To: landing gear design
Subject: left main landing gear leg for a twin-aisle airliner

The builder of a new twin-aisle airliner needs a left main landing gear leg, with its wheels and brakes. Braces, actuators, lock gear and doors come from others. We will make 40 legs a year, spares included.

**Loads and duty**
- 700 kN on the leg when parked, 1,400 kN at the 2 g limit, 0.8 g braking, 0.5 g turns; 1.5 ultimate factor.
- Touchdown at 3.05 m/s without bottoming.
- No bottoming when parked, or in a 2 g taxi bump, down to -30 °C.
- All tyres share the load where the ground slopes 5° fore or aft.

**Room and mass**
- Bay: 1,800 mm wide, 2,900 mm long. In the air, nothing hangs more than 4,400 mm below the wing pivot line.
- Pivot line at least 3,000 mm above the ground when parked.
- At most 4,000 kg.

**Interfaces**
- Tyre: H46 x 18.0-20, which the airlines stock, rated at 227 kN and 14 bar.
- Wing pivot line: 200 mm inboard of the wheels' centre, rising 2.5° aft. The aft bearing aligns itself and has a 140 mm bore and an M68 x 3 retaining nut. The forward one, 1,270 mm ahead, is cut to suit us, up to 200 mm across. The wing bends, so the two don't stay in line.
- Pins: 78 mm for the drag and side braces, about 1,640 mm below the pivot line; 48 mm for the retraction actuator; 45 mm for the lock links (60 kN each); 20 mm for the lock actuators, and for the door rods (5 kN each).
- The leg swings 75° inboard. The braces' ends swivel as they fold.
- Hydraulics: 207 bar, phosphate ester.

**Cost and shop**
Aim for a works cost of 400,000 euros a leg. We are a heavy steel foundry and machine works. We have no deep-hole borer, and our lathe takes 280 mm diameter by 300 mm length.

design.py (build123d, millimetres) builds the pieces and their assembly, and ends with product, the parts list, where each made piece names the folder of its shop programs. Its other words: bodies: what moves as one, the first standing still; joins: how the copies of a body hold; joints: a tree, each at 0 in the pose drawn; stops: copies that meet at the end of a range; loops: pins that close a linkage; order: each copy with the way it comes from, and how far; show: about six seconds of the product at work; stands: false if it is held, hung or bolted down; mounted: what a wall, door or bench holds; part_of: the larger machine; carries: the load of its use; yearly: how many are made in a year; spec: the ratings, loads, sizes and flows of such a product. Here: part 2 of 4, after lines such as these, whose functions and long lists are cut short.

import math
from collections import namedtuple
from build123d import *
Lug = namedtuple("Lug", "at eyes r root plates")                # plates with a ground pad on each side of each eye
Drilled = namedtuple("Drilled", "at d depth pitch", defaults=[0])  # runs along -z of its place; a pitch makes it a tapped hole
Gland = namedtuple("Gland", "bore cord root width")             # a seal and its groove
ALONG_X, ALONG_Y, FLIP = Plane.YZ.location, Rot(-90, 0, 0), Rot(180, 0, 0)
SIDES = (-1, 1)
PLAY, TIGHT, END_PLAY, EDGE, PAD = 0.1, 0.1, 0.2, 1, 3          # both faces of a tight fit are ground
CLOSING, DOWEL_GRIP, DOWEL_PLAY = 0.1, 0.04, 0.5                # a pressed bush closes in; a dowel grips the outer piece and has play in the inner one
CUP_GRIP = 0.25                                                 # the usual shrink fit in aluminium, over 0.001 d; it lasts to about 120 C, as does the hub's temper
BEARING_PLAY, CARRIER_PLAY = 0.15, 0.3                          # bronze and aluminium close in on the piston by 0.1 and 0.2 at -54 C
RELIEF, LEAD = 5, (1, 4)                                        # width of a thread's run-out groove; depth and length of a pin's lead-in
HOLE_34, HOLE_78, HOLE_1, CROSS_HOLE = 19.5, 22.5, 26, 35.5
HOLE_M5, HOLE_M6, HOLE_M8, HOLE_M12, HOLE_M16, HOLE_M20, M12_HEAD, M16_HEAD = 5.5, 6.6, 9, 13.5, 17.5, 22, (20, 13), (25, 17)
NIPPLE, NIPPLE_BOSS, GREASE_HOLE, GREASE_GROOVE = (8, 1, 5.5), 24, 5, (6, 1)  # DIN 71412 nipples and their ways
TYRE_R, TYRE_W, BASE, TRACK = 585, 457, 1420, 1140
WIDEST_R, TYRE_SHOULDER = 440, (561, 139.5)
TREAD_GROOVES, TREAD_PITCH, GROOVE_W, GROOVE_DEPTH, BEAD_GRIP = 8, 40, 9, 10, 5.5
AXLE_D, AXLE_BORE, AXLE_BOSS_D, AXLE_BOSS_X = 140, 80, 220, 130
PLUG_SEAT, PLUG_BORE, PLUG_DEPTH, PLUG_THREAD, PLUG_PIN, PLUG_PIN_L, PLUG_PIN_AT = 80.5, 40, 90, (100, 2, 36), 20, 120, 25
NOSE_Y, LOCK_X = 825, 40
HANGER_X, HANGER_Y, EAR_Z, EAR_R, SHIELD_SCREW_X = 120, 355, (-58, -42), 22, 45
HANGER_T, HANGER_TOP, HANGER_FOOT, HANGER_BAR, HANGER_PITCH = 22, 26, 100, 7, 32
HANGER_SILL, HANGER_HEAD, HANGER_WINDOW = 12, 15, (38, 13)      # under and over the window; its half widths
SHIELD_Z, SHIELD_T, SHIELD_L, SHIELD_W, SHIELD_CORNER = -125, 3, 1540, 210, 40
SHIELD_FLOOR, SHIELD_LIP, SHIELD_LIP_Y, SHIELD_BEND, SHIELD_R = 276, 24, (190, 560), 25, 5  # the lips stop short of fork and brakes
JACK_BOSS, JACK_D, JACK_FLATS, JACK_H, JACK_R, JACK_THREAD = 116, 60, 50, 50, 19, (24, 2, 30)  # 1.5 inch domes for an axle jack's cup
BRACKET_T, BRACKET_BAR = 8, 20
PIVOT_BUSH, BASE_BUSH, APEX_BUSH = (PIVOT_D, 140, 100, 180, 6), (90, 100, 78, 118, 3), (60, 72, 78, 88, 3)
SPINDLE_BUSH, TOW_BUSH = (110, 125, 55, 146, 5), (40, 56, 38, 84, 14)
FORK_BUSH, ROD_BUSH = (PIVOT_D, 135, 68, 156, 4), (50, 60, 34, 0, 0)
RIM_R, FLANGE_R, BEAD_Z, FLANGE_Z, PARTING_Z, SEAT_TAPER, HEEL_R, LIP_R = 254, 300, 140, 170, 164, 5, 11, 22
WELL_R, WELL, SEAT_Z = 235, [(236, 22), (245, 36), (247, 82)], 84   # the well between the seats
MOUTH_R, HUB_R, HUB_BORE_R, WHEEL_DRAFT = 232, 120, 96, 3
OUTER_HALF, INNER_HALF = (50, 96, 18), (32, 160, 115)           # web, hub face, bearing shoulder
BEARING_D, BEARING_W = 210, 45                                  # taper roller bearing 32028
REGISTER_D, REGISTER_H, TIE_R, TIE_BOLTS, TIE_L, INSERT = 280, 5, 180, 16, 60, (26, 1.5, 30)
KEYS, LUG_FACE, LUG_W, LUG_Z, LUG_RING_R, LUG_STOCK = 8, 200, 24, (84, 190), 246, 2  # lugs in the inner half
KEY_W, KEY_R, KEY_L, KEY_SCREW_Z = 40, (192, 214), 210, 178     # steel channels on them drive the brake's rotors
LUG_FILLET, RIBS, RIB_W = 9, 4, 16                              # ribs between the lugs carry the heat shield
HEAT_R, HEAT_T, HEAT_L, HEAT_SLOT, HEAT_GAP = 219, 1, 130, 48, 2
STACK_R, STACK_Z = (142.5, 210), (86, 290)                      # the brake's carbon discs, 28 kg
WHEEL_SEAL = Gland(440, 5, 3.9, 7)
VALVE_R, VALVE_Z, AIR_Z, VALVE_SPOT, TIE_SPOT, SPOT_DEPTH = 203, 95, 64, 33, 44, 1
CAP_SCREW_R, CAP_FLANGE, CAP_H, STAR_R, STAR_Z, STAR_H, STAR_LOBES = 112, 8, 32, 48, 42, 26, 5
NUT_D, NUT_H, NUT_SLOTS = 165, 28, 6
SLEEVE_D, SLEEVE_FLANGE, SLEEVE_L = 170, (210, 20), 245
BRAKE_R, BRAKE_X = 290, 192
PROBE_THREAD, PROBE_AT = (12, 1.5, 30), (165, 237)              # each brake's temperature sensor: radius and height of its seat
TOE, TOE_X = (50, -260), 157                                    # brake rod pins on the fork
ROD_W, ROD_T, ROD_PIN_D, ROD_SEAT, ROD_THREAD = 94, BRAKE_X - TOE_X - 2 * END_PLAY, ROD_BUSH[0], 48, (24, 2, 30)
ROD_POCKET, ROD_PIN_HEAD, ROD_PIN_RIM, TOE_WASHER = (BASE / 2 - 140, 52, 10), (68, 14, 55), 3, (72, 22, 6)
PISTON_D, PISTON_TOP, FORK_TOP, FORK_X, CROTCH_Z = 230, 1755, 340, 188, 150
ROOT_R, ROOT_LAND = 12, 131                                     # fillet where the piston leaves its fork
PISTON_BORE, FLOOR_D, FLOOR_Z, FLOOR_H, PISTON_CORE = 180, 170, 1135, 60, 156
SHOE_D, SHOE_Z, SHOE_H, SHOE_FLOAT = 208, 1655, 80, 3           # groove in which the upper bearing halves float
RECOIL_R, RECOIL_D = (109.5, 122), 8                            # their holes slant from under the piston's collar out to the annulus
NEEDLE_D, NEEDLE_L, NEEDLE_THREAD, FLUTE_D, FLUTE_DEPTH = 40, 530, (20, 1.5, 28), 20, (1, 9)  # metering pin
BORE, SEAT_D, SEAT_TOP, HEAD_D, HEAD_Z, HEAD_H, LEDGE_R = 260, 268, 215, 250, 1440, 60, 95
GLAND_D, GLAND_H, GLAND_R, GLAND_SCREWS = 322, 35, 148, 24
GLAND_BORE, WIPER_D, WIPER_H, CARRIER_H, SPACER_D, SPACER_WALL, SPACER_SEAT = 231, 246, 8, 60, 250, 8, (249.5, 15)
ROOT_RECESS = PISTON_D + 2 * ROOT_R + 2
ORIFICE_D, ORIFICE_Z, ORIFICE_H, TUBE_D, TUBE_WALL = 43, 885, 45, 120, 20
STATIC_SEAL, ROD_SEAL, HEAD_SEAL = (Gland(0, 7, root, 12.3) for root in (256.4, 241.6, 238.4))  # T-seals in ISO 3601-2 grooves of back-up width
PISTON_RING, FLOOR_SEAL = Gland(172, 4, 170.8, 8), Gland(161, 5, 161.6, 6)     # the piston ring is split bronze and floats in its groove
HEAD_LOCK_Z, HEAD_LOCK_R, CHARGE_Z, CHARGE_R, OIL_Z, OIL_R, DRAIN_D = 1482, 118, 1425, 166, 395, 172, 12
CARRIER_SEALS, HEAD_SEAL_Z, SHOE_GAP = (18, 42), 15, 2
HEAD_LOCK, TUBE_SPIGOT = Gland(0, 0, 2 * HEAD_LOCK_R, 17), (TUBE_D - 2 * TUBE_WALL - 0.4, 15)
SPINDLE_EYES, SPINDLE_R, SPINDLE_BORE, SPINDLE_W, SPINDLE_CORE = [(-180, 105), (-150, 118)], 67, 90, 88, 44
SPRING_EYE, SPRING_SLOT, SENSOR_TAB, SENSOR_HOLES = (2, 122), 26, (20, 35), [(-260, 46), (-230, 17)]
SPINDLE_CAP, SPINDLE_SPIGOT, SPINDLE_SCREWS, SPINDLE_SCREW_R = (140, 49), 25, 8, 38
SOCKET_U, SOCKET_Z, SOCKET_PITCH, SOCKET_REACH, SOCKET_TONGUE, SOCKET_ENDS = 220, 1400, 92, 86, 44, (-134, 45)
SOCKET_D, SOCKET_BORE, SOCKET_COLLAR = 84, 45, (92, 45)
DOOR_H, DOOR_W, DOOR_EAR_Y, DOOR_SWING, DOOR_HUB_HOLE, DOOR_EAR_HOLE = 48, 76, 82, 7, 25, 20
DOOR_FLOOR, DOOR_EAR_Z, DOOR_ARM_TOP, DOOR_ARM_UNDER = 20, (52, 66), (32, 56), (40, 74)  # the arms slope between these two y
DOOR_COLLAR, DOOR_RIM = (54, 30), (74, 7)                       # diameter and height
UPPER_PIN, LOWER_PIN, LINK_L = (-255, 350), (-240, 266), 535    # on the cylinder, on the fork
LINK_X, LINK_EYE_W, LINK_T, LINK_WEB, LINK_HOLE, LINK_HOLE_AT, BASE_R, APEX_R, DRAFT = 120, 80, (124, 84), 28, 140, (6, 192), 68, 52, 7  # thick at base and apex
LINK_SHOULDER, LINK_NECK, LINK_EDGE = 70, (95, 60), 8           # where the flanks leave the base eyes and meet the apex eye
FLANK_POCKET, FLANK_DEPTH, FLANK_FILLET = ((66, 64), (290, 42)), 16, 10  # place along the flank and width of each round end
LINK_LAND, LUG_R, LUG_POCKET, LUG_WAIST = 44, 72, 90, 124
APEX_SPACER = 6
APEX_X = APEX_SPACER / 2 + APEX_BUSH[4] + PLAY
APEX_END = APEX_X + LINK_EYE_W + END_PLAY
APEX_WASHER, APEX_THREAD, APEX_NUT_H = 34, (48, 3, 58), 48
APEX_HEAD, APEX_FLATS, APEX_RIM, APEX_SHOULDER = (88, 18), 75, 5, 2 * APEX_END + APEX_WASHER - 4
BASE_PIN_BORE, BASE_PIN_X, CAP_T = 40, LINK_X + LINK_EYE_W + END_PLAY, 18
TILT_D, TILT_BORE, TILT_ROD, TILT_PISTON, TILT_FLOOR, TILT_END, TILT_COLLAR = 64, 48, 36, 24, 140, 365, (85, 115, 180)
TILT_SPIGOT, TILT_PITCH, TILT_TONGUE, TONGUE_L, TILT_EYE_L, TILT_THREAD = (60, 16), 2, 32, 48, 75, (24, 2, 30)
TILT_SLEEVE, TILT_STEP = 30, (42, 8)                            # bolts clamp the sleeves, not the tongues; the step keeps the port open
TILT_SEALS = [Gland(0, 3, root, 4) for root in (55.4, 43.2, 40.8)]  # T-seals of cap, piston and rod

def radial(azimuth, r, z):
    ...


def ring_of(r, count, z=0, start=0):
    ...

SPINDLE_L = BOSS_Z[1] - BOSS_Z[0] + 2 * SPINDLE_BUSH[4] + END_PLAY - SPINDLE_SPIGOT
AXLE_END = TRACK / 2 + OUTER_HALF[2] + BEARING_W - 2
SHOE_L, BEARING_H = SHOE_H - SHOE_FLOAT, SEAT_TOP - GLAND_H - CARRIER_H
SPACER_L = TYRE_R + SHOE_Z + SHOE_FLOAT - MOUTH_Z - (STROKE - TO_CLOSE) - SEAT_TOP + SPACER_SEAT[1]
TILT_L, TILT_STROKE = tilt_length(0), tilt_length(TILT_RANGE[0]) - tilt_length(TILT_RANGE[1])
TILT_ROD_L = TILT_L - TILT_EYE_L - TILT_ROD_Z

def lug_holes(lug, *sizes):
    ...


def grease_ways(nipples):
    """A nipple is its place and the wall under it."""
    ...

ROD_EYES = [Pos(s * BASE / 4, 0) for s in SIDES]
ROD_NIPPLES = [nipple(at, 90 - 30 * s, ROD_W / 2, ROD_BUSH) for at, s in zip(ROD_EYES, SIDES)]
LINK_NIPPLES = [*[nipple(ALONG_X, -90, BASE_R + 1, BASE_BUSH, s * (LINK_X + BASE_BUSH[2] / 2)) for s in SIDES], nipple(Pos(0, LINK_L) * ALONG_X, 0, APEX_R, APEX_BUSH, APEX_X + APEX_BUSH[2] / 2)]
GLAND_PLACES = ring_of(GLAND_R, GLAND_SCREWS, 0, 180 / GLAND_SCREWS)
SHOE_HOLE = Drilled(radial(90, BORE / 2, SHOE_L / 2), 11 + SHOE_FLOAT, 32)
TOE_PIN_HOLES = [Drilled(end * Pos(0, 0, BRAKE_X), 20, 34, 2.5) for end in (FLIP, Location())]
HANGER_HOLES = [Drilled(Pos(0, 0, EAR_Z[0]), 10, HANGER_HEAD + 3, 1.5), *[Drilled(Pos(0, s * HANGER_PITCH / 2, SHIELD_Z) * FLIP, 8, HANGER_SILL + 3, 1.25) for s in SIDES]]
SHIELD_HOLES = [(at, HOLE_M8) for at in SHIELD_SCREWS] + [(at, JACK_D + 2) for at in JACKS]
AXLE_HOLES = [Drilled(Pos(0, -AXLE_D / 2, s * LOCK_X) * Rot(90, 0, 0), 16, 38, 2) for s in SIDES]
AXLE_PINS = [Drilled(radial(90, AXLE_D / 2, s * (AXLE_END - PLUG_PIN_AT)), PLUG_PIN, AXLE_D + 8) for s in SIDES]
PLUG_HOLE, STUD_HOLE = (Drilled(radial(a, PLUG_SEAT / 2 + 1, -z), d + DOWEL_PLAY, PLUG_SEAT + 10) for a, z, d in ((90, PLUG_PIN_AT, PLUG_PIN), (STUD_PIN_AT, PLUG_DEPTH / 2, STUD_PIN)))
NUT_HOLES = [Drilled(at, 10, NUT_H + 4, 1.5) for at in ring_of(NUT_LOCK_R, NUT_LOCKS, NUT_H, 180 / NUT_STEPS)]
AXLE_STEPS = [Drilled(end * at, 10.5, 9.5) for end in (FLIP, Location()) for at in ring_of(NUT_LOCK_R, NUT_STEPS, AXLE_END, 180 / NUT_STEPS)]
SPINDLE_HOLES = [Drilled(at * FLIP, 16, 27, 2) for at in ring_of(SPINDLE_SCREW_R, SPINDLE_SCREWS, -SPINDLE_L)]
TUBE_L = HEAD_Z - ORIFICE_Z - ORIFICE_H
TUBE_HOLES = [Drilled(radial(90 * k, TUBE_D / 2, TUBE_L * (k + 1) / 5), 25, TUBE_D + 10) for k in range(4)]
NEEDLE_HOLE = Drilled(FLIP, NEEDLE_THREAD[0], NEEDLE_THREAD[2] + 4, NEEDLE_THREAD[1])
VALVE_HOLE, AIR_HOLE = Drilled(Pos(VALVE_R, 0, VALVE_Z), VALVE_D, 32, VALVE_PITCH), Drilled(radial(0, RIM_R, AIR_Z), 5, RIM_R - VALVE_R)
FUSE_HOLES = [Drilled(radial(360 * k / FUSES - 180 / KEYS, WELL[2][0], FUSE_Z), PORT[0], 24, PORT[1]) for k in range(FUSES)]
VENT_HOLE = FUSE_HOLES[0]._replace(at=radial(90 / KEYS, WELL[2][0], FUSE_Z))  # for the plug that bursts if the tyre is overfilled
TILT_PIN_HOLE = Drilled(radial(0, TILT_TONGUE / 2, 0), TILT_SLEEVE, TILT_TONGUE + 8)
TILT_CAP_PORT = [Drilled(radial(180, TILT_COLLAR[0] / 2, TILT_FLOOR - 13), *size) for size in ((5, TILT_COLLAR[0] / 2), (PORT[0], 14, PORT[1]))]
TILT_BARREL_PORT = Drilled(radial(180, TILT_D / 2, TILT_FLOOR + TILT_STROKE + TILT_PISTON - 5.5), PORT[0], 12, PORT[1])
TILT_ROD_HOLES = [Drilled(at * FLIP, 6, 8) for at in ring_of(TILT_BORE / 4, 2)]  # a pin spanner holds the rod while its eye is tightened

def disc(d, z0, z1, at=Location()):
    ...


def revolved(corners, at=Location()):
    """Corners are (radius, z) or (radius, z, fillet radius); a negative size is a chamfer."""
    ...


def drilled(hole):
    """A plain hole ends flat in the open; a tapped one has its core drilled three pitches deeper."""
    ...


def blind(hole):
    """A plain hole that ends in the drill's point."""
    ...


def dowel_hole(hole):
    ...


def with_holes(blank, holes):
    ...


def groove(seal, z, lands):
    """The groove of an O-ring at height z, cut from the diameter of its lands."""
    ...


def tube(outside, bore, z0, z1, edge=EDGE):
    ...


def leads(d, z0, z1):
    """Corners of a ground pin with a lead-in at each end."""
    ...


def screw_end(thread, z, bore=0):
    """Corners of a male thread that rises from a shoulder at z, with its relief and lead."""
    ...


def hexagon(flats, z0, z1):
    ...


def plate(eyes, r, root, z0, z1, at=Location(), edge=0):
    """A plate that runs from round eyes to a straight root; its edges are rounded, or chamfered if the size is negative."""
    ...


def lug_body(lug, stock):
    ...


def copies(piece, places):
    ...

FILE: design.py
def make_door_bracket():
    """A floor, two sloping arms and their round ears."""
    (under, top), end = DOOR_EAR_Z, DOOR_EAR_Y + DOOR_W / 2 + 1
    with BuildPart() as part:
        with BuildSketch(Plane.YZ) as side:
            Polygon((0, 0), (DOOR_ARM_UNDER[0], 0), (DOOR_ARM_UNDER[1], under), (end, under), (end, top), (DOOR_ARM_TOP[1], top), (DOOR_ARM_TOP[0], DOOR_FLOOR), (0, DOOR_FLOOR), align=None)
            fillet(side.vertices().filter_by_position(Axis.X, 1, end - 1), 9)
            mirror(about=Plane.YZ)
        extrude(amount=DOOR_W / 2, both=True)
        with BuildSketch():
            SlotCenterToCenter(2 * DOOR_EAR_Y, DOOR_W, rotation=90)
        extrude(amount=DOOR_EAR_Z[1], mode=Mode.INTERSECT)
        add([disc(DOOR_HUB_HOLE, 0, DOOR_FLOOR), *[disc(DOOR_EAR_HOLE, 0, DOOR_EAR_Z[1], Pos(0, s * DOOR_EAR_Y)) for s in SIDES]], mode=Mode.SUBTRACT)
    return part.part

def make_door_collar():
    (d, h), (rim, t), bore = DOOR_COLLAR, DOOR_RIM, DOOR_HUB_HOLE / 2
    return revolved([(bore, 0), (d / 2, 0, -0.5), (d / 2, h - t), (rim / 2, h - t), (rim / 2, h, 2), (bore, h)])


SOCKET_AXIS, TONGUE_Z = Pos(SOCKET_REACH, 0) * ALONG_Y, (SOCKET_TONGUE - END_PLAY) / 2
SOCKET_TONGUES = Lug(Location(), [(0, 0), (0, -SOCKET_PITCH)], 36, [(SOCKET_REACH, 36), (SOCKET_REACH, -SOCKET_PITCH - 36)], [(-TONGUE_Z, TONGUE_Z)])
SOCKET_HOLES = lug_holes(SOCKET_TONGUES, HOLE_1, HOLE_78)


def socket_body(stock=0):
    (low, high), (collar, h) = SOCKET_ENDS, SOCKET_COLLAR
    with BuildPart() as part:
        add(revolved([(0, low), (SOCKET_D / 2, low, 4), (SOCKET_D / 2, high - h), (collar / 2, high - h, 2), (collar / 2, high, 3), (0, high)], SOCKET_AXIS))
        add(lug_body(SOCKET_TONGUES, stock))
    return part.part


def socket_core(stock=0, prints=0):
    return disc(SOCKET_BORE - 2 * stock, SOCKET_ENDS[0], SOCKET_ENDS[1] + prints, SOCKET_AXIS)


def make_downlock_socket():
    with BuildPart() as part:
        add(socket_body())
        add([socket_core(), *map(drilled, SOCKET_HOLES)], mode=Mode.SUBTRACT)
    return part.part


def spindle_body(drag, stock=0):
    """The drag spindle carries the lock springs' stubs, the side spindle a sensor tab."""
    r, eye, side = (SPINDLE_BUSH[0] - PLAY) / 2 + stock, SPINDLE_EYES[drag], Plane.XZ.location
    with BuildPart() as part:                                   # cast, milled and ground, as it is too large to turn
        add(revolved([(0, -SPINDLE_L - stock), (r - LEAD[0] - stock / 4, -SPINDLE_L - stock), (r, LEAD[1] - SPINDLE_L), (r, -stock), (88, -stock), (88, 16, 6), (50, 30), (0, 30)], Rot(0, 0, 90)))
        add(plate([eye], SPINDLE_R, [(-62, 8), (68, 8)], PAD - SPINDLE_W / 2, SPINDLE_W / 2 - PAD, side, 5))
        add(disc(2 * SPINDLE_R - 14, -SPINDLE_W / 2 - stock, SPINDLE_W / 2 + stock, side * Pos(eye)))
        if drag:
            add(plate([SPRING_EYE], 24, [(-60, 20), (58, 20)], -34, 34, side))
            add(disc(40, -70, 70, side * Pos(SPRING_EYE)))
            add(disc(18, -70, 70, side * Pos(SPRING_EYE)), mode=Mode.SUBTRACT)
        else:
            add(plate(SENSOR_HOLES, 15, [(-180, 50), (-225, 100)], *SENSOR_TAB, side))
            add([disc(10, *SENSOR_TAB, side * Pos(at)) for at in SENSOR_HOLES], mode=Mode.SUBTRACT)
        add(disc(SPINDLE_BORE - 2 * stock, -50, 50, side * Pos(eye)), mode=Mode.SUBTRACT)
    return part.part


def spindle_hollows(drag, prints=2):
    slot = Pos(SPRING_EYE[0] - 50, -SPRING_SLOT / 2, SPRING_EYE[1] - 34) * Solid.make_box(100, SPRING_SLOT, 100)
    return [revolved([(0, -SPINDLE_L - prints), (SPINDLE_CORE / 2, -SPINDLE_L - prints), (SPINDLE_CORE / 2, 12, 20), (0, 12)]), slot][:1 + drag]


def make_spindle(drag):
    with BuildPart() as part:
        add(spindle_body(drag))
        add([*spindle_hollows(drag), *map(drilled, SPINDLE_HOLES)], mode=Mode.SUBTRACT)
    return part.part


SPINDLE_CAP_PLACES = ring_of(SPINDLE_SCREW_R, SPINDLE_SCREWS, SPINDLE_CAP[1])


def spindle_cap_blank():
    (d, h), bore, spigot = SPINDLE_CAP, SPINDLE_CORE / 2, SPINDLE_BUSH[0] / 2 - 0.25
    return revolved([(bore + EDGE, 0), (spigot - EDGE, 0), (spigot, EDGE), (spigot, SPINDLE_SPIGOT), (d / 2, SPINDLE_SPIGOT), (d / 2, h - 3), (d / 2 - 3, h), (bore + EDGE, h), (bore, h - EDGE), (bore, EDGE)])


def make_spindle_cap():
    with BuildPart() as part:
        add(spindle_cap_blank())
        with Locations(*SPINDLE_CAP_PLACES):
            CounterBoreHole(HOLE_M16 / 2, M16_HEAD[0] / 2, M16_HEAD[1])
    return part.part


# ---------------------------------------------------------------- Inside the shock strut

def make_gland_ring():
    with BuildPart() as part:
        add(disc(GLAND_D, -GLAND_H, 0))
        add([disc(GLAND_BORE, -GLAND_H, 0), disc(ROOT_RECESS, -ROOT_R, 0)], mode=Mode.SUBTRACT)
        add(disc(WIPER_D, -GLAND_H, WIPER_H - GLAND_H), mode=Mode.SUBTRACT)  # the seal carrier shuts the scraper in
        with Locations(*GLAND_PLACES):
            CounterBoreHole(HOLE_M12 / 2, M12_HEAD[0] / 2, M12_HEAD[1])
    return part.part


def make_seal_carrier():
    with BuildPart() as part:
        add(tube(SEAT_D - PLAY, PISTON_D + CARRIER_PLAY, 0, CARRIER_H))
        add([groove(ROD_SEAL, CARRIER_SEALS[0], PISTON_D), groove(STATIC_SEAL, CARRIER_SEALS[1], SEAT_D)], mode=Mode.SUBTRACT)
    return part.part


def make_lower_bearing(stock=0):
    r, bore, seat, h, floor = (SEAT_D - PLAY) / 2, (PISTON_D + BEARING_PLAY) / 2, SPACER_SEAT[0] / 2 - stock, BEARING_H, BEARING_H - SPACER_SEAT[1]
    return revolved([(bore + EDGE, 0), (r - EDGE, 0), (r, EDGE), (r, h - EDGE), (r - EDGE, h), (seat + stock + EDGE, h), (seat, h - EDGE - stock),
                     (seat, floor), (bore - stock, floor), (bore - stock, EDGE + stock)])


def make_spacer_tube():
    with BuildPart() as part:
        add([disc(SPACER_SEAT[0] + TIGHT, 0, SPACER_SEAT[1] + 3), disc(SPACER_D, SPACER_SEAT[1] + 3, SPACER_L)])
        add(disc(SPACER_D - 2 * SPACER_WALL, 0, SPACER_L), mode=Mode.SUBTRACT)
    return part.part


# The halves are the recoil valve. On landing they lie low and oil fills the annulus through their holes;
# on rebound they rise, the piston's collar shuts the holes, and the oil leaves by the two gaps alone
RECOIL_SLANT = math.degrees(math.atan2(RECOIL_R[0] - RECOIL_R[1], SHOE_L))
RECOIL_HOLES = [Drilled(at * Rot(0, RECOIL_SLANT, 0), RECOIL_D, SHOE_H + 3) for at in ring_of(RECOIL_R[0], 12, SHOE_L, 15)[:6]]


def shoe_blank():
    return tube(BORE - PLAY, SHOE_D + PLAY, 0, SHOE_L, 0.5)


def make_upper_bearing_half():
    with BuildPart() as part:
        add(shoe_blank())
        split(bisect_by=Plane.ZX.offset(SHOE_GAP / 2))
        add([drilled(h) for h in (SHOE_HOLE, *RECOIL_HOLES)], mode=Mode.SUBTRACT)
    return part.part


def make_bulkhead():
    r, (d, h), lock = (HEAD_D - PLAY) / 2, TUBE_SPIGOT, HEAD_LOCK_Z - HEAD_Z
    with BuildPart() as part:
        add(revolved([(0, -h), (d / 2 - EDGE, -h), (d / 2, EDGE - h), (d / 2, 0), (r - EDGE, 0), (r, EDGE), (r, HEAD_H - 3), (r - EDGE, HEAD_H), (0, HEAD_H)]))
        add([groove(HEAD_SEAL, HEAD_SEAL_Z, HEAD_D), groove(HEAD_LOCK, lock, HEAD_D)], mode=Mode.SUBTRACT)
    return part.part


def make_orifice_tube():
    with BuildPart() as part:
        add(disc(TUBE_D, 0, TUBE_L))
        add([disc(TUBE_D - 2 * TUBE_WALL, 0, TUBE_L), *map(drilled, TUBE_HOLES)], mode=Mode.SUBTRACT)
    return part.part


def make_orifice_plate():
    r, bore, (d, h) = PISTON_BORE / 2 - 0.5, ORIFICE_D / 2, TUBE_SPIGOT  # room for the pull of the welds
    with BuildPart() as part:
        add(revolved([(bore + 4, 0), (r - 2, 0), (r, 5), (r, ORIFICE_H - EDGE), (r - EDGE, ORIFICE_H), (d / 2, ORIFICE_H), (d / 2, ORIFICE_H + h - EDGE),
                      (d / 2 - EDGE, ORIFICE_H + h), (bore + 8, ORIFICE_H + h), (bore + 8, 22), (bore, 14), (bore, 4)]))
        add(groove(PISTON_RING, ORIFICE_H / 3, PISTON_BORE), mode=Mode.SUBTRACT)
    return part.part


def make_piston_floor(stock=0):
    r, edge = (FLOOR_D + TIGHT) / 2 + stock, EDGE + stock
    with BuildPart() as part:
        add(revolved([(0, 0), (r - edge, 0), (r, 3 * edge), (r, FLOOR_H - edge), (r - edge, FLOOR_H), *screw_end(NEEDLE_THREAD, FLOOR_H)]))
        add(groove(FLOOR_SEAL, FLOOR_H / 2, FLOOR_D), mode=Mode.SUBTRACT)
    return part.part


FLUTE = [Vector((NEEDLE_D + FLUTE_D) / 2 - depth, 0, z) for depth, z in zip(FLUTE_DEPTH, (60, NEEDLE_L + FLUTE_D))]


def make_metering_pin():
    way = FLUTE[1] - FLUTE[0]                                   # the flute grows shallow as the strut closes
    cutter = revolved([(0, -FLUTE_D / 2), (FLUTE_D / 2, -FLUTE_D / 2, FLUTE_D / 2 - 0.01), (FLUTE_D / 2, way.length), (0, way.length)], Plane(FLUTE[0], z_dir=way).location)
    with BuildPart() as part:
        add(disc(NEEDLE_D, 0, NEEDLE_L))
        add([cutter, drilled(NEEDLE_HOLE)], mode=Mode.SUBTRACT)
    return part.part


# ---------------------------------------------------------------- Torsion links and pins

LINK_EYES = [(0, BASE_R, s * LINK_X, s * (LINK_X + LINK_EYE_W), BASE_BUSH[1]) for s in SIDES] + [(LINK_L, APEX_R, APEX_X, APEX_X + LINK_EYE_W, APEX_BUSH[1])]


WEB_X, WEB_APEX = LINK_X + LINK_EYE_W - PAD, (APEX_X + PAD, APEX_X + LINK_EYE_W - PAD)
FLANK_ENDS = [(Vector(s * WEB_X, LINK_SHOULDER), Vector(x, LINK_L - neck)) for s, x, neck in zip(SIDES, WEB_APEX, LINK_NECK)]
FLANKS = [Plane(a, x_dir=b - a, z_dir=(b - a).cross(Vector(0, 0, s))) for s, (a, b) in zip(SIDES, FLANK_ENDS)]  # x runs down the arm, z out of it


def link_web():
    """The drafted forging between the eyes."""
    inn, crotch, (left, right) = LINK_X + PAD, LUG_R + 12, FLANK_ENDS
    with BuildPart() as part:
        with BuildSketch() as plan:
            Polygon((-WEB_X, 0), (-inn, 0), (-inn, crotch), (inn, crotch), (inn, 0), (WEB_X, 0), *right, (WEB_APEX[1], LINK_L), (WEB_APEX[0], LINK_L), *left[::-1], align=None)
            for corners, radius in (([left[0], right[0]], 220), ([left[1], right[1]], 90), ([(-inn, crotch), (inn, crotch)], 24)):
                fillet([plan.vertices().sort_by_distance(c)[0] for c in corners], radius)
        extrude(amount=BASE_R, taper=DRAFT)
        split(bisect_by=Plane((0, 0, LINK_T[0] / 2), z_dir=(0, (LINK_T[0] - LINK_T[1]) / 2, LINK_L)), keep=Keep.BOTTOM)
        fillet(part.faces().filter_by(lambda f: f.normal_at().Z > 0.9)[0].edges().filter_by_position(Axis.Y, 5, LINK_L - 5), LINK_EDGE)
        with BuildSketch(Plane.XY.offset(LINK_WEB / 2)) as pocket:
            Polygon((-128, 114), (138, 114), (52, 440), align=None)
            fillet(pocket.vertices().group_by(Axis.Y)[0], 66)
            fillet(pocket.vertices().group_by(Axis.Y)[-1], 20)
        extrude(amount=BASE_R, taper=-DRAFT, mode=Mode.SUBTRACT)
        with BuildSketch():
            with Locations(LINK_HOLE_AT):
                Circle(LINK_HOLE / 2)
        extrude(amount=LINK_WEB / 2, taper=-DRAFT, mode=Mode.SUBTRACT)
        with BuildSketch():                                     # raised lands for the vise
            with GridLocations(inn + WEB_X, 0, 2, 1):
                RectangleRounded(LINK_EYE_W - 4 * PAD, LINK_LAND, 12)
        extrude(amount=BASE_R + 1, taper=DRAFT)
        mirror(about=Plane.XY)
    return part.part


def flank_pocket(flank):
    """It tapers down the arm, with its floor parallel to the flank and filleted all round."""
    (a, wide), (b, narrow) = [(Vector((flank.location * Pos(at, 0)).position.Y, 0), width / 2 - FLANK_FILLET) for at, width in FLANK_POCKET]
    side = math.degrees(math.acos((wide - narrow) / (b - a).X))
    with BuildPart() as part:
        with BuildSketch(Plane.YZ):
            with BuildLine():
                near, far = CenterArc(a, wide, side, 360 - 2 * side), CenterArc(b, narrow, -side, 2 * side)
                Line(near @ 1, far @ 0)
                Line(far @ 1, near @ 0)
            make_face()
        extrude(amount=2 * WEB_X, both=True)
        split(bisect_by=flank.offset(FLANK_FILLET - FLANK_DEPTH))
        offset(amount=FLANK_FILLET)
    return part.part


def link_blank():
    with BuildPart() as part:
        add(link_web())
        for y, r, x0, x1, bore in LINK_EYES:
            add(disc(2 * r, *sorted((x0, x1)), Pos(0, y) * ALONG_X))
            add(disc(bore, *sorted((x0, x1)), Pos(0, y) * ALONG_X), mode=Mode.SUBTRACT)
        add([flank_pocket(flank) for flank in FLANKS], mode=Mode.SUBTRACT)
    return part.part


def make_torsion_link():
    return with_holes(link_blank(), grease_ways(LINK_NIPPLES))


def make_bush(bore, outside, length, flange, t, stock=0):
    a, b, c = (bore + CLOSING) / 2, (outside + TIGHT) / 2 + stock, flange / 2
    head = [(b, 0), (c, 0), (c, t - 0.5), (c - 0.5, t)] if flange else [(b, 0)]
    return revolved([(a + EDGE, -length), (b - stock - 0.5, -length), (b, 2 + 4 * stock - length), *head, (a + EDGE, t), (a, t - EDGE), (a, EDGE - length)])


def grease_grooves(bore, outside, length, *_):
    """A groove round the outside takes the grease from the nipple, and two holes lead it to one in the bore."""
    (width, depth), z = GREASE_GROOVE, -length / 2
    return [(Gland(0, 0, d + 2 * s * depth, width), z, d) for d, s in ((outside, -1), (bore, 1))], [Drilled(radial(a, outside / 2, z), GREASE_HOLE, (outside - bore) / 2 + 3) for a in (90, 270)]


def make_greased_bush(*size):
    grooves, holes = grease_grooves(*size)
    with BuildPart() as part:
        add(make_bush(*size))
        add([*[groove(*g) for g in grooves], *map(drilled, holes)], mode=Mode.SUBTRACT)
    return part.part


def make_hollow_pin(d, bore, half):
    return revolved([(bore / 2, -half), *leads(d, -half, half), (bore / 2, half)])


def make_end_cap(d, bore, hole):
    a, spigot, r = hole / 2, bore / 2 - 0.25, d / 2
    return revolved([(a, -8), (spigot - EDGE, -8), (spigot, EDGE - 8), (spigot, 0), (r, 0), (r, 7, 2), (r / 2, CAP_T), (a, CAP_T)])


def apex_pin_blank(stock=0):
    (d, h), r, shank = APEX_HEAD, (APEX_BUSH[0] - PLAY) / 2 + stock, 2 * APEX_END
    return revolved([(0, -h), (d / 2 - 2, -h), (d / 2, 2 - h), (d / 2, 0), (r, 0), (r, shank), (APEX_THREAD[0] / 2 + 1, shank), (APEX_THREAD[0] / 2 + 1, APEX_SHOULDER),
                     *screw_end(APEX_THREAD, APEX_SHOULDER)])


def make_apex_pin():
    with BuildPart() as part:
        add(apex_pin_blank())
        with BuildSketch(Plane.XY.offset(-APEX_RIM)):
            with GridLocations(APEX_FLATS + 20, 0, 2, 1):
                Rectangle(20, APEX_HEAD[0])
        extrude(amount=-APEX_HEAD[1], mode=Mode.SUBTRACT)
    return part.part


def make_apex_spacer():
    return tube(APEX_BUSH[3], APEX_BUSH[0], 0, APEX_SPACER, 0.5)


def make_apex_washer():
    return tube(APEX_HEAD[0], APEX_THREAD[0] + 2.5, 0, APEX_WASHER)


# ---------------------------------------------------------------- Tilt cylinder

def with_tongue(blank):
    with BuildPart() as part:
        add(blank)
        with BuildSketch(Plane.XY.offset(TONGUE_L)):
            with GridLocations(TILT_TONGUE - PLAY - 2 * END_PLAY + 30, 0, 2, 1):
                Rectangle(30, 80)
        extrude(amount=-90, mode=Mode.SUBTRACT)
    return part.part


def tilt_cap_blank():
    r, (collar, z0, z1), spigot, step = TILT_D / 2, TILT_COLLAR, TILT_SPIGOT[0] / 2, TILT_FLOOR + TILT_SPIGOT[1]
    return revolved([(0, -r), (r, -r, r - 4), (r, z0 - 6), (collar / 2, z0, 4), (collar / 2, z1, 4), (r, z1), (r, step + RELIEF), (r + 0.5, step + RELIEF), (r + 0.5, step), (spigot + 1, step),
                     (spigot, step - 3), (spigot, TILT_FLOOR), (2.5, TILT_FLOOR), (2.5, TILT_FLOOR - 16), (0, TILT_FLOOR - 17.5)], Rot(0, 0, 90))


def make_tilt_cap():
    return with_holes(with_tongue(tilt_cap_blank()), [TILT_PIN_HOLE, *TILT_CAP_PORT])


TILT_LAND = TILT_PISTON - TILT_STEP[1]
TILT_SEAL_Z = TILT_FLOOR + 7, TILT_LAND / 2, TILT_END - 15


def tilt_barrel_blank():
    r, spigot, bore, rod = TILT_D / 2, (TILT_SPIGOT[0] - PLAY) / 2, TILT_BORE / 2, TILT_ROD / 2
    step, end = TILT_FLOOR + TILT_SPIGOT[1] + 1, TILT_FLOOR + TILT_STROKE + TILT_PISTON
    with BuildPart() as part:
        add(revolved([(bore + 0.5, TILT_FLOOR), (spigot - 0.5, TILT_FLOOR), (spigot, TILT_FLOOR + 1.5), (spigot, step), (r, step + 2), (r, TILT_END - 24), (r - 4, TILT_END - 20),
                      (r - 4, TILT_END, 2), (rod, TILT_END), (rod, end), (bore, end), (bore, TILT_FLOOR + 1.5)]))
        add([groove(TILT_SEALS[0], TILT_SEAL_Z[0], TILT_SPIGOT[0]), groove(TILT_SEALS[2], TILT_SEAL_Z[2], TILT_ROD)], mode=Mode.SUBTRACT)
    return part.part

def make_tilt_barrel():
    return with_holes(tilt_barrel_blank(), [TILT_BARREL_PORT])


def tilt_rod_blank(stock=0):
    piston, r, edge = (TILT_BORE - PLAY) / 2 + stock, (TILT_ROD - PLAY) / 2 + stock, EDGE + stock
    with BuildPart() as part:
        add(revolved([(0, 0), (piston - edge, 0), (piston, edge), (piston, TILT_LAND - edge), (piston - edge, TILT_LAND), (TILT_STEP[0] / 2, TILT_LAND), (TILT_STEP[0] / 2, TILT_PISTON),
                      (r, TILT_PISTON), (r, TILT_ROD_L - 3 * edge), (r - edge, TILT_ROD_L), *screw_end(TILT_THREAD, TILT_ROD_L)]))
        add(groove(TILT_SEALS[1], TILT_SEAL_Z[1], TILT_BORE), mode=Mode.SUBTRACT)
    return part.part


def make_tilt_rod():
    with BuildPart() as part:
        add(tilt_rod_blank())
        add([blind(hole) for hole in TILT_ROD_HOLES], mode=Mode.SUBTRACT)
    return part.part


TILT_EYE_HOLE = Drilled(Pos(0, 0, TILT_EYE_L), TILT_THREAD[0], TILT_THREAD[2] + 4, TILT_THREAD[1])


def tilt_eye_blank():
    r = TILT_D / 2
    return revolved([(0, -r), (r, -r, r - 4), (r, 14, 20), (24, 40), (24, TILT_EYE_L - 2), (22, TILT_EYE_L), (0, TILT_EYE_L)], Rot(0, 0, 90))


def make_tilt_eye():
    return with_holes(with_tongue(tilt_eye_blank()), [TILT_PIN_HOLE, TILT_EYE_HOLE])


def make_tilt_sleeve():
    bore, r, half = HOLE_34 / 2, (TILT_SLEEVE - PLAY) / 2, (TILT_TONGUE - PLAY) / 2
    return revolved([(bore, -half), (r - 0.5, -half), (r, 0.5 - half), (r, half - 0.5), (r - 0.5, half), (bore, half)])


# ---------------------------------------------------------------- Axles, brake rods, shield

def make_axle():
    with BuildPart() as part:
        add(make_hollow_pin(AXLE_D, AXLE_BORE, AXLE_END))
        add([disc(PLUG_SEAT, AXLE_END - PLUG_DEPTH - 5, AXLE_END, at) for at in (Location(), FLIP)], mode=Mode.SUBTRACT)
        add([*map(drilled, AXLE_HOLES), *map(dowel_hole, AXLE_PINS), *map(blind, AXLE_STEPS)], mode=Mode.SUBTRACT)
    return part.part


def axle_plug_blank(stock=0):
    seat = (PLUG_SEAT + TIGHT) / 2 + stock
    return revolved([(PLUG_BORE / 2, -PLUG_DEPTH), (seat - stock - EDGE, -PLUG_DEPTH), (seat, 3 + 3 * stock - PLUG_DEPTH), (seat, 0), *screw_end(PLUG_THREAD, 0, PLUG_BORE)])


def make_axle_plug():
    return with_holes(axle_plug_blank(), [PLUG_HOLE])


def axle_nut_blank():
    return tube(NUT_D, PLUG_THREAD[0], 0, NUT_H, 2)


def make_axle_nut():
    with BuildPart() as part:
        add(axle_nut_blank())
        with BuildSketch(Plane.XY.offset(NUT_H)):
            with PolarLocations(NUT_D / 2 + 5, NUT_SLOTS, 30):
                RectangleRounded(30, 20, 6.5)
        extrude(amount=-NUT_H / 2, mode=Mode.SUBTRACT)
        add([drilled(h) for h in NUT_HOLES], mode=Mode.SUBTRACT)
    return part.part


def make_brake_sleeve():
    bore, r, (flange, t) = AXLE_D / 2, (SLEEVE_D - PLAY) / 2, SLEEVE_FLANGE
    return revolved([(bore + EDGE, 0), (flange / 2, 0, -2), (flange / 2, t, -1.5), (r, t), (r, SLEEVE_L - EDGE), (r - EDGE, SLEEVE_L), (bore, SLEEVE_L), (bore, EDGE)])


def make_bearing_spacer():
    bore, h = AXLE_D / 2, TRACK / 2 - INNER_HALF[2] - BEARING_W - AXLE_BOSS_X - SLEEVE_L
    return revolved([(bore + EDGE, 0), (95, 0, -1), (95, 10, -0.5), (83, 14), (83, h - EDGE), (83 - EDGE, h), (bore, h), (bore, EDGE)])


def rod_blank():
    with BuildPart() as part:
        with BuildSketch():
            SlotCenterToCenter(BASE / 2, ROD_W)
            with Locations(*ROD_EYES):
                Circle(ROD_BUSH[1] / 2, mode=Mode.SUBTRACT)
        extrude(amount=ROD_T / 2, both=True)
        with BuildSketch(*[Plane.XY.offset(s * ROD_T / 2) for s in SIDES]):
            SlotOverall(*ROD_POCKET[:2])
        extrude(amount=ROD_POCKET[2], both=True, mode=Mode.SUBTRACT)
    return part.part


def make_brake_rod():
    return with_holes(rod_blank(), grease_ways(ROD_NIPPLES))


def rod_pin_blank(stock=0):
    (d, h, _), r, top = ROD_PIN_HEAD, (ROD_PIN_D - PLAY) / 2 + stock, TOE_X - BRAKE_X
    return revolved([(0, top - h), (d / 2 - 2, top - h), (d / 2, top - h + 2), (d / 2, top), (r, top), (r, ROD_SEAT - EDGE - stock), (r - EDGE - stock, ROD_SEAT), *screw_end(ROD_THREAD, ROD_SEAT)])


def make_rod_pin():
    (d, h, flats), top = ROD_PIN_HEAD, TOE_X - BRAKE_X
    with BuildPart() as part:
        add(rod_pin_blank())
        add(disc(d, top - h, top - ROD_PIN_RIM) - hexagon(flats, top - h, top - ROD_PIN_RIM), mode=Mode.SUBTRACT)
    return part.part


def make_toe_pin():
    return with_holes(make_hollow_pin(ROD_PIN_D, 0, BRAKE_X), TOE_PIN_HOLES)


def jack_pad_blank():
    r, top = JACK_D / 2, -JACK_H
    return revolved([(0, top), (JACK_R, top, JACK_R - 0.5), (JACK_R, -22), (r, -20), (r, 0), *screw_end(JACK_THREAD, 0)])


def make_jack_pad():
    with BuildPart() as part:
        add(jack_pad_blank())
        add(disc(JACK_D, -JACK_H, -2 * SHIELD_T) - hexagon(JACK_FLATS, -JACK_H, -2 * SHIELD_T), mode=Mode.SUBTRACT)
    return part.part


def make_end_bracket():
    with BuildPart() as part:
        with BuildSketch() as bar:
            RectangleRounded(124, 40, 8)
        extrude(amount=BRACKET_BAR)
        with BuildSketch():
            add(bar.sketch)
            with Locations((0, 52)):
                Circle(24)
            make_hull()
        extrude(amount=BRACKET_T)
        with GridLocations(2 * LOCK_X, 0, 2, 1):
            Hole(HOLE_M16 / 2)
    return part.part


def hanger_blank():
    top, foot, sill = EAR_Z[0], SHIELD_Z, SHIELD_Z + HANGER_SILL
    with BuildPart() as part:
        with BuildSketch(Plane.YZ) as frame:
            Polygon((0, foot), (HANGER_FOOT / 2, foot), (HANGER_FOOT / 2, foot + HANGER_BAR), (HANGER_TOP / 2, top), (0, top), align=None)
            mirror(about=Plane.YZ)
            fillet(frame.vertices().group_by(Axis.Y)[1], 6)
        extrude(amount=HANGER_T / 2, both=True)
        with BuildSketch(Plane.YZ) as window:
            Polygon((-HANGER_WINDOW[0], sill), (HANGER_WINDOW[0], sill), (HANGER_WINDOW[1], top - HANGER_HEAD), (-HANGER_WINDOW[1], top - HANGER_HEAD), align=None)
            fillet(window.vertices(), 5)
        extrude(amount=HANGER_T / 2, both=True, mode=Mode.SUBTRACT)
    return part.part


def make_hanger():
    with BuildPart() as part:
        add(hanger_blank())
        add([disc(h.d, -h.depth, 1, h.at) for h in HANGER_HOLES], mode=Mode.SUBTRACT)
    return part.part


def shield_outline(lip):
    """Clockwise corners of a strip with four wings that reach out to x = lip."""
    x, y, (near, far) = SHIELD_W / 2, SHIELD_L / 2, SHIELD_LIP_Y
    quarter = [(x, near), (lip, near), (lip, far), (x, far), (x, y - SHIELD_CORNER), (x - SHIELD_CORNER, y)]
    half = [(-u, v) for u, v in quarter] + quarter[::-1]
    return half + [(-u, -v) for u, v in half]


def make_shield():
    t, way = SHIELD_T, Vector(1, 0).rotate(Axis.Z, SHIELD_BEND)
    heel = Vector(SHIELD_FLOOR / 2, SHIELD_Z)
    tip, out = heel + way * SHIELD_LIP, way.rotate(Axis.Z, -90) * t
    under = heel + Vector(t * math.tan(math.radians(SHIELD_BEND / 2)), -t)
    with BuildPart() as part:
        with BuildSketch(Plane.XZ) as section:
            Polygon((0, SHIELD_Z - t), under, tip + out, tip, heel, (0, SHIELD_Z), align=None)
            for corner, r in ((heel, SHIELD_R), (under, SHIELD_R + t)):
                fillet(section.vertices().sort_by_distance(corner)[0], r)
            mirror(about=Plane.YZ)
        extrude(amount=SHIELD_L / 2, both=True)
        with BuildSketch():
            Polygon(*shield_outline(SHIELD_FLOOR), align=None)
        extrude(amount=2 * SHIELD_Z, mode=Mode.INTERSECT)
        add([disc(d, -1, t + 1, at) for at, d in SHIELD_HOLES], mode=Mode.SUBTRACT)
    return part.part


# ---------------------------------------------------------------- Wheels

def seat_r(z):
    return RIM_R - (BEAD_Z - z) * math.tan(math.radians(SEAT_TAPER))


def bead_seat(stock=0):
    """Corners of the seat, its heel and the flange that rolls over to the parting."""
    lip = FLANGE_R - (PARTING_Z - BEAD_Z + stock) * math.tan(math.radians(WHEEL_DRAFT))
    return [(seat_r(SEAT_Z) + 1.1 * stock, SEAT_Z + 1.05 * stock), (RIM_R + 0.9 * stock, BEAD_Z - stock, HEEL_R - stock), (lip, BEAD_Z - stock, LIP_R), (FLANGE_R, PARTING_Z)]


LUG_PLACES, RIB_PLACES = ring_of(0, KEYS), ring_of(0, RIBS, 0, 180 / KEYS)


def wheel_forging(half, stock=0):
    """One half before its seats are cut; stock lies on the joint face, the hub face and the bead seat."""
    web, hub, shoulder = half
    joint, lean, draft = -stock - (REGISTER_H if half is OUTER_HALF else 0), math.tan(math.radians(4)), math.tan(math.radians(WHEEL_DRAFT))
    top, inside = LUG_Z[1], lambda z: (MOUTH_R + (z - FLANGE_Z) * draft, z)
    mouth = [(*inside(FLANGE_Z), 8)] if half is OUTER_HALF else [(LUG_RING_R + 1.5, FLANGE_Z, -4), (LUG_RING_R, top, -2), (*inside(top), -2)]
    with BuildPart() as part:
        add(revolved([(HUB_BORE_R - shoulder * lean + joint * lean, joint), (WELL_R + joint * (WELL[0][0] - WELL_R) / WELL[0][1], joint), *WELL, *bead_seat(stock),
                      (FLANGE_R - 1, FLANGE_Z, -2.5), *mouth, (*inside(web), 14), (HUB_R + (hub - web) * lean, web, 12), (HUB_R - stock * lean, hub + stock),
                      (HUB_BORE_R + (hub + stock - shoulder) * lean, hub + stock)]))
        if half is OUTER_HALF:
            with BuildSketch(Plane.XY.offset(VALVE_Z + SPOT_DEPTH)):
                with Locations((VALVE_R + 7, 0)):
                    SlotCenterToCenter(14, 42)
            extrude(amount=web - 2 - VALVE_Z - SPOT_DEPTH, taper=-4)
        else:
            with BuildSketch(Plane.XY.offset(top)):
                for face, width, count, start in ((LUG_FACE - LUG_STOCK, LUG_W + 2 * LUG_STOCK, KEYS, 0), (HEAT_R - LUG_STOCK, RIB_W, RIBS, 180 / KEYS)):
                    with PolarLocations((face + LUG_RING_R - 4) / 2, count, start):
                        RectangleRounded(LUG_RING_R - 4 - face, width, 4)
            ribs = extrude(amount=web - 1 - top, taper=-WHEEL_DRAFT, mode=Mode.PRIVATE)
            add(ribs & revolved([(0, 0), (WELL_R - 4, 0), (LUG_RING_R - 4, top), (0, top)]))
    return part.part


TIE_PLACES = ring_of(TIE_R, TIE_BOLTS, 0, 180 / TIE_BOLTS)
CAP_PLACES = ring_of(CAP_SCREW_R, 3, 0, 90)
BOLT_HOLES = [Drilled(at * FLIP, HOLE_M20, INNER_HALF[0] + 6) for at in TIE_PLACES]
TIE_HOLES, CAP_HOLES = [Drilled(at * FLIP, INSERT[0], INSERT[2] + 3, INSERT[1]) for at in TIE_PLACES], [Drilled(Pos(0, 0, OUTER_HALF[1]) * at, 5, 11, 0.8) for at in CAP_PLACES]
KEY_HOLES = [Drilled(at * Pos(LUG_FACE, 0, KEY_SCREW_Z) * Rot(0, -90, 0), 8, 20, 1.25) for at in LUG_PLACES]
HEAT_HOLES = [Drilled(at * Pos(HEAT_R, 0, KEY_SCREW_Z) * Rot(0, -90, 0), 6, 13, 1) for at in RIB_PLACES]


def lug_relief():
    """What is milled from the face and both flanks of two opposite lugs."""
    with BuildPart() as part:
        with BuildSketch(Plane.XY.offset(LUG_Z[0])):
            with GridLocations(0, LUG_W + 2 * LUG_FILLET, 1, 2):
                SlotCenterToCenter(2 * KEY_R[1], 2 * LUG_FILLET)
            Rectangle(2 * LUG_FACE, 2 * LUG_W)
            Circle(LUG_FACE - 2 * LUG_FILLET, mode=Mode.SUBTRACT)
        extrude(amount=LUG_Z[1] - LUG_Z[0])
    return part.part


def make_wheel_half(half):
    web, hub, shoulder = half
    with BuildPart() as part:
        add(wheel_forging(half))
        add(disc(BEARING_D - CUP_GRIP, shoulder, hub), mode=Mode.SUBTRACT)
        if half is OUTER_HALF:                                  # the tie bolts go in from the brake side, into steel inserts that lock them
            add(disc(2 * FLANGE_R, -REGISTER_H, 0) - disc(REGISTER_D - PLAY, -REGISTER_H, 0), mode=Mode.SUBTRACT)
            add([disc(VALVE_SPOT, 0, SPOT_DEPTH, VALVE_HOLE.at), *map(drilled, [VALVE_HOLE, AIR_HOLE, *TIE_HOLES, *CAP_HOLES])], mode=Mode.SUBTRACT)
        else:
            seal = WHEEL_SEAL
            add([disc(REGISTER_D, 0, REGISTER_H + 1), disc(seal.bore + seal.cord + seal.width, 0, seal.root) - disc(seal.bore + seal.cord - seal.width, 0, seal.root)], mode=Mode.SUBTRACT)
            add(copies(lug_relief(), LUG_PLACES[:KEYS // 2]), mode=Mode.SUBTRACT)
            add(copies(disc(2 * HEAT_R, *LUG_Z) & Pos(HEAT_R, 0) * Solid.make_box(40, 40, 400, Plane((-20, -20, 0))), RIB_PLACES), mode=Mode.SUBTRACT)
            add([*[disc(TIE_SPOT, web - SPOT_DEPTH, LUG_Z[1], at) for at in TIE_PLACES], *map(drilled, BOLT_HOLES + FUSE_HOLES + [VENT_HOLE] + KEY_HOLES + HEAT_HOLES)], mode=Mode.SUBTRACT)
    return part.part


def make_drive_key():
    with BuildPart() as part:                                   # lies along x, with its channel up
        with BuildSketch(Plane.YZ):
            Rectangle(KEY_W, KEY_R[1] - KEY_R[0], align=(Align.CENTER, Align.MIN))
            with Locations((0, LUG_FACE - KEY_R[0])):
                Rectangle(LUG_W + PLAY, LUG_W, align=(Align.CENTER, Align.MIN), mode=Mode.SUBTRACT)
        extrude(amount=KEY_L)
        with Locations((KEY_SCREW_Z - LUG_Z[0], 0)):
            Hole(HOLE_M8 / 2)
    return part.part


def make_heat_shield():
    low = LUG_Z[0] + 1
    with BuildPart() as part:
        with BuildSketch(Plane.XY.offset(low)):
            Circle(HEAT_R)
            Circle(HEAT_R - HEAT_T, mode=Mode.SUBTRACT)
            with Locations((HEAT_R, 0)):
                Rectangle(10, HEAT_GAP, mode=Mode.SUBTRACT)
        extrude(amount=HEAT_L)
        with BuildSketch(Plane.XY.offset(low)):
            with PolarLocations(HEAT_R, KEYS):
                Rectangle(20, HEAT_SLOT)
        extrude(amount=LUG_Z[1] + 1 - low, mode=Mode.SUBTRACT)
        add([disc(HOLE_M6, -1, 2 * HEAT_T, h.at) for h in HEAT_HOLES], mode=Mode.SUBTRACT)
    return part.part


def hub_cap_blank():
    spigot, top = BEARING_D / 2 - 2 * PLAY, STAR_Z + STAR_H
    return revolved([(92, -5), (spigot - EDGE, -5), (spigot, EDGE - 5), (spigot, 0), (HUB_R - 2, 0), (HUB_R - 2, CAP_FLANGE, -1), (105, CAP_FLANGE), (102, CAP_H, 8), (STAR_R, CAP_H + 8),
                     (STAR_R, top, 3), (0, top), (0, CAP_H - CAP_FLANGE), (92, CAP_H - CAP_FLANGE)])


def make_hub_cap():
    with BuildPart() as part:
        add(hub_cap_blank())
        with BuildSketch(Plane.XY.offset(STAR_Z)):
            with PolarLocations(STAR_R + 8, STAR_LOBES):
                Circle(22)
        extrude(amount=STAR_H, mode=Mode.SUBTRACT)
        add([disc(HOLE_M5, -1, CAP_FLANGE, at) for at in CAP_PLACES], mode=Mode.SUBTRACT)
    return part.part


# ---------------------------------------------------------------- Bought parts

def make_tyre():
    toe, half = BEAD_Z - 50, TYRE_W / 2
    seat = lambda z: (seat_r(z) - BEAD_GRIP, z)
    lip = [Vector(FLANGE_R - LIP_R, BEAD_Z + LIP_R) + Vector(0, -LIP_R).rotate(Axis.Z, a) for a in (0, 30, 60)]
    with BuildPart() as part:
        with BuildSketch(Plane.XZ):
            with BuildLine():
                Polyline((TYRE_R, 0), (TYRE_R - 38, 0), (536, 104), (490, 178), (425, half - 26), (360, 172), (300, 104), seat(toe), seat(BEAD_Z - 5), (RIM_R + 5, BEAD_Z), *lip)
                wall = TangentArc((WIDEST_R, half), lip[2], tangent=(-1, 0))
                shoulder = TangentArc(wall @ 0, TYRE_SHOULDER, tangent=(1, 0))
                TangentArc((TYRE_R, 0), shoulder @ 1, tangent=(0, 1))
            make_face()
            mirror(about=Plane.XZ)
            for k in range(TREAD_GROOVES):
                z = (k - (TREAD_GROOVES - 1) / 2) * TREAD_PITCH
                with Locations((TYRE_R - GROOVE_DEPTH - (z / 27) ** 2 + 20, z)):
                    Rectangle(40, GROOVE_W, mode=Mode.SUBTRACT)
        revolve(axis=Axis.Z)
    return part.part


BRAKE_PIN = Pos(math.hypot(*TOE), 0, BRAKE_X)
PROBE_HOLE = Drilled(Pos(-PROBE_AT[0], 0, PROBE_AT[1]) * FLIP, PROBE_THREAD[0], PROBE_THREAD[2] + 2, PROBE_THREAD[1])  # opposite the rod's pin, ends short of the carbon

def make_brake():
    """Piston housing, torque lug, shroud, pressure plate, torque tube and back plate; z is measured from the beam's middle."""
    bore, a, b, x = SLEEVE_D / 2, AXLE_BOSS_X + SLEEVE_FLANGE[1] + END_PLAY, AXLE_BOSS_X + SLEEVE_L - END_PLAY, BRAKE_X
    shroud, near, far, core = TRACK / 2 - LUG_Z[1] - 2, TRACK / 2 - STACK_Z[1] - 0.5, TRACK / 2 - STACK_Z[0] + 0.5, STACK_R[0] - 0.5
    with BuildPart() as part:
        add(revolved([(bore + EDGE, a), (112, a, -2), (112, 175), (132, 175, -4), (132, 237), (214, 237, -5), (232, x, -3), (BRAKE_R, x, 8), (BRAKE_R, 245, -4), (272, 245), (272, 268, -3), (248, 268),
                      (248, shroud), (242, shroud), (242, 268), (184, 268), (184, near), (core, near), (core, far), (184, far), (184, far + 20), (132, far + 20), (132, b), (bore, b), (bore, a + EDGE)]))
        add(disc(90, 0, ROD_SEAT + 40, BRAKE_PIN))
        add([disc(ROD_PIN_D, 0, ROD_SEAT, BRAKE_PIN), disc(ROD_THREAD[0], ROD_SEAT, ROD_SEAT + 34, BRAKE_PIN), drilled(PROBE_HOLE)], mode=Mode.SUBTRACT)
    return part.part


def make_brake_sensor():
    return hexagon(19, 0, 8) + disc(PROBE_THREAD[0], -PROBE_THREAD[2], 0) + disc(14, 8, 28)


def make_brake_rotor():
    with BuildPart() as part:
        with BuildSketch(Plane.XY.offset(-STACK_Z[1])):
            Circle(STACK_R[1])
            Circle(STACK_R[0], mode=Mode.SUBTRACT)
            with PolarLocations(KEY_R[0] + 14, KEYS):
                Rectangle(40, KEY_W + 0.6, mode=Mode.SUBTRACT)
        extrude(amount=STACK_Z[1] - STACK_Z[0])
    return part.part


def make_bearing_cup():
    return revolved([(90, 0), (BEARING_D / 2, 0, -2), (BEARING_D / 2, 34), (99, 34)])


def make_bearing_cone():
    return revolved([(AXLE_D / 2, 2), (90.5, 2), (98.95, 34), (98.95, 40), (86, 40), (86, BEARING_W), (AXLE_D / 2, BEARING_W, -2)])


def make_seal(seal):
    return Solid.make_torus((seal.bore + seal.cord) / 2, seal.cord / 2)


def make_t_seal(seal, wall):
    """The rubber crown between its two back-up rings, as one body."""
    size = seal.cord / 7
    root, land, out, half = seal.root / 2, wall / 2, math.copysign(size, wall - seal.root), (seal.width - size) / 2
    side = [(root, half), (land - 0.3 * out, half), (land - 0.3 * out, 2.5 * size), (land + 0.7 * out, size)]
    return revolved(side + [(r, -z) for r, z in side[::-1]])


def make_piston_ring():
    half = (PISTON_RING.width - PLAY) / 2
    with BuildPart() as part:
        add(tube(PISTON_BORE - PLAY / 2, PISTON_RING.bore, -half, half, 0.3))
        with Locations((PISTON_BORE / 2, 0)):
            Box(20, 0.5, 20, mode=Mode.SUBTRACT)
    return part.part


def make_nipple():
    d, _, length = NIPPLE
    with BuildPart() as part:
        add([revolved([(0, -length), (d / 2, -length), (d / 2, 1), (2.4, 4), (2.4, 7), (3.25, 8.5), (2.2, 11), (0, 11)]), hexagon(9, 1, 4)])
    return part.part


def make_button_screw(d, length):
    return revolved([(0, -length), (d / 2, -length), (d / 2, 0), (0.875 * d, 0), (0.875 * d, 0.1 * d), (0.45 * d, 0.55 * d), (0, 0.55 * d)]) - hexagon(round(0.62 * d), 0.2 * d, d)


def make_wiper():
    return revolved([(PISTON_D / 2 - 0.3, 0), (PISTON_D / 2 + 3, -4), (PISTON_D / 2 + 1, -WIPER_H), (WIPER_D / 2 + 0.05, -WIPER_H), (WIPER_D / 2 + 0.05, 0)])


def make_bolt(d, length, flats, head):
    return hexagon(flats, 0, head) + disc(d, -length, 0)


def make_nut(d, flats, h, collar=0):
    with BuildPart() as part:
        add([hexagon(flats, 0, h), disc(0.92 * flats, 0, h + collar)])
        add(disc(d, 0, h + collar), mode=Mode.SUBTRACT)
    return part.part


def make_washer(d, hole, t):
    return disc(d, 0, t) - disc(hole, 0, t)


def make_socket_screw(d, length, head):
    return disc(head, 0, d) + disc(d, -length, 0) - hexagon(0.8 * d, d / 2, d)


def make_set_screw(d, length):
    return revolved([(0, -length), (d / 2 - 0.6, -length), (d / 2, 0.6 - length), (d / 2, 0), (0, 0)]) - hexagon(d / 2, -d * 0.7, 0)
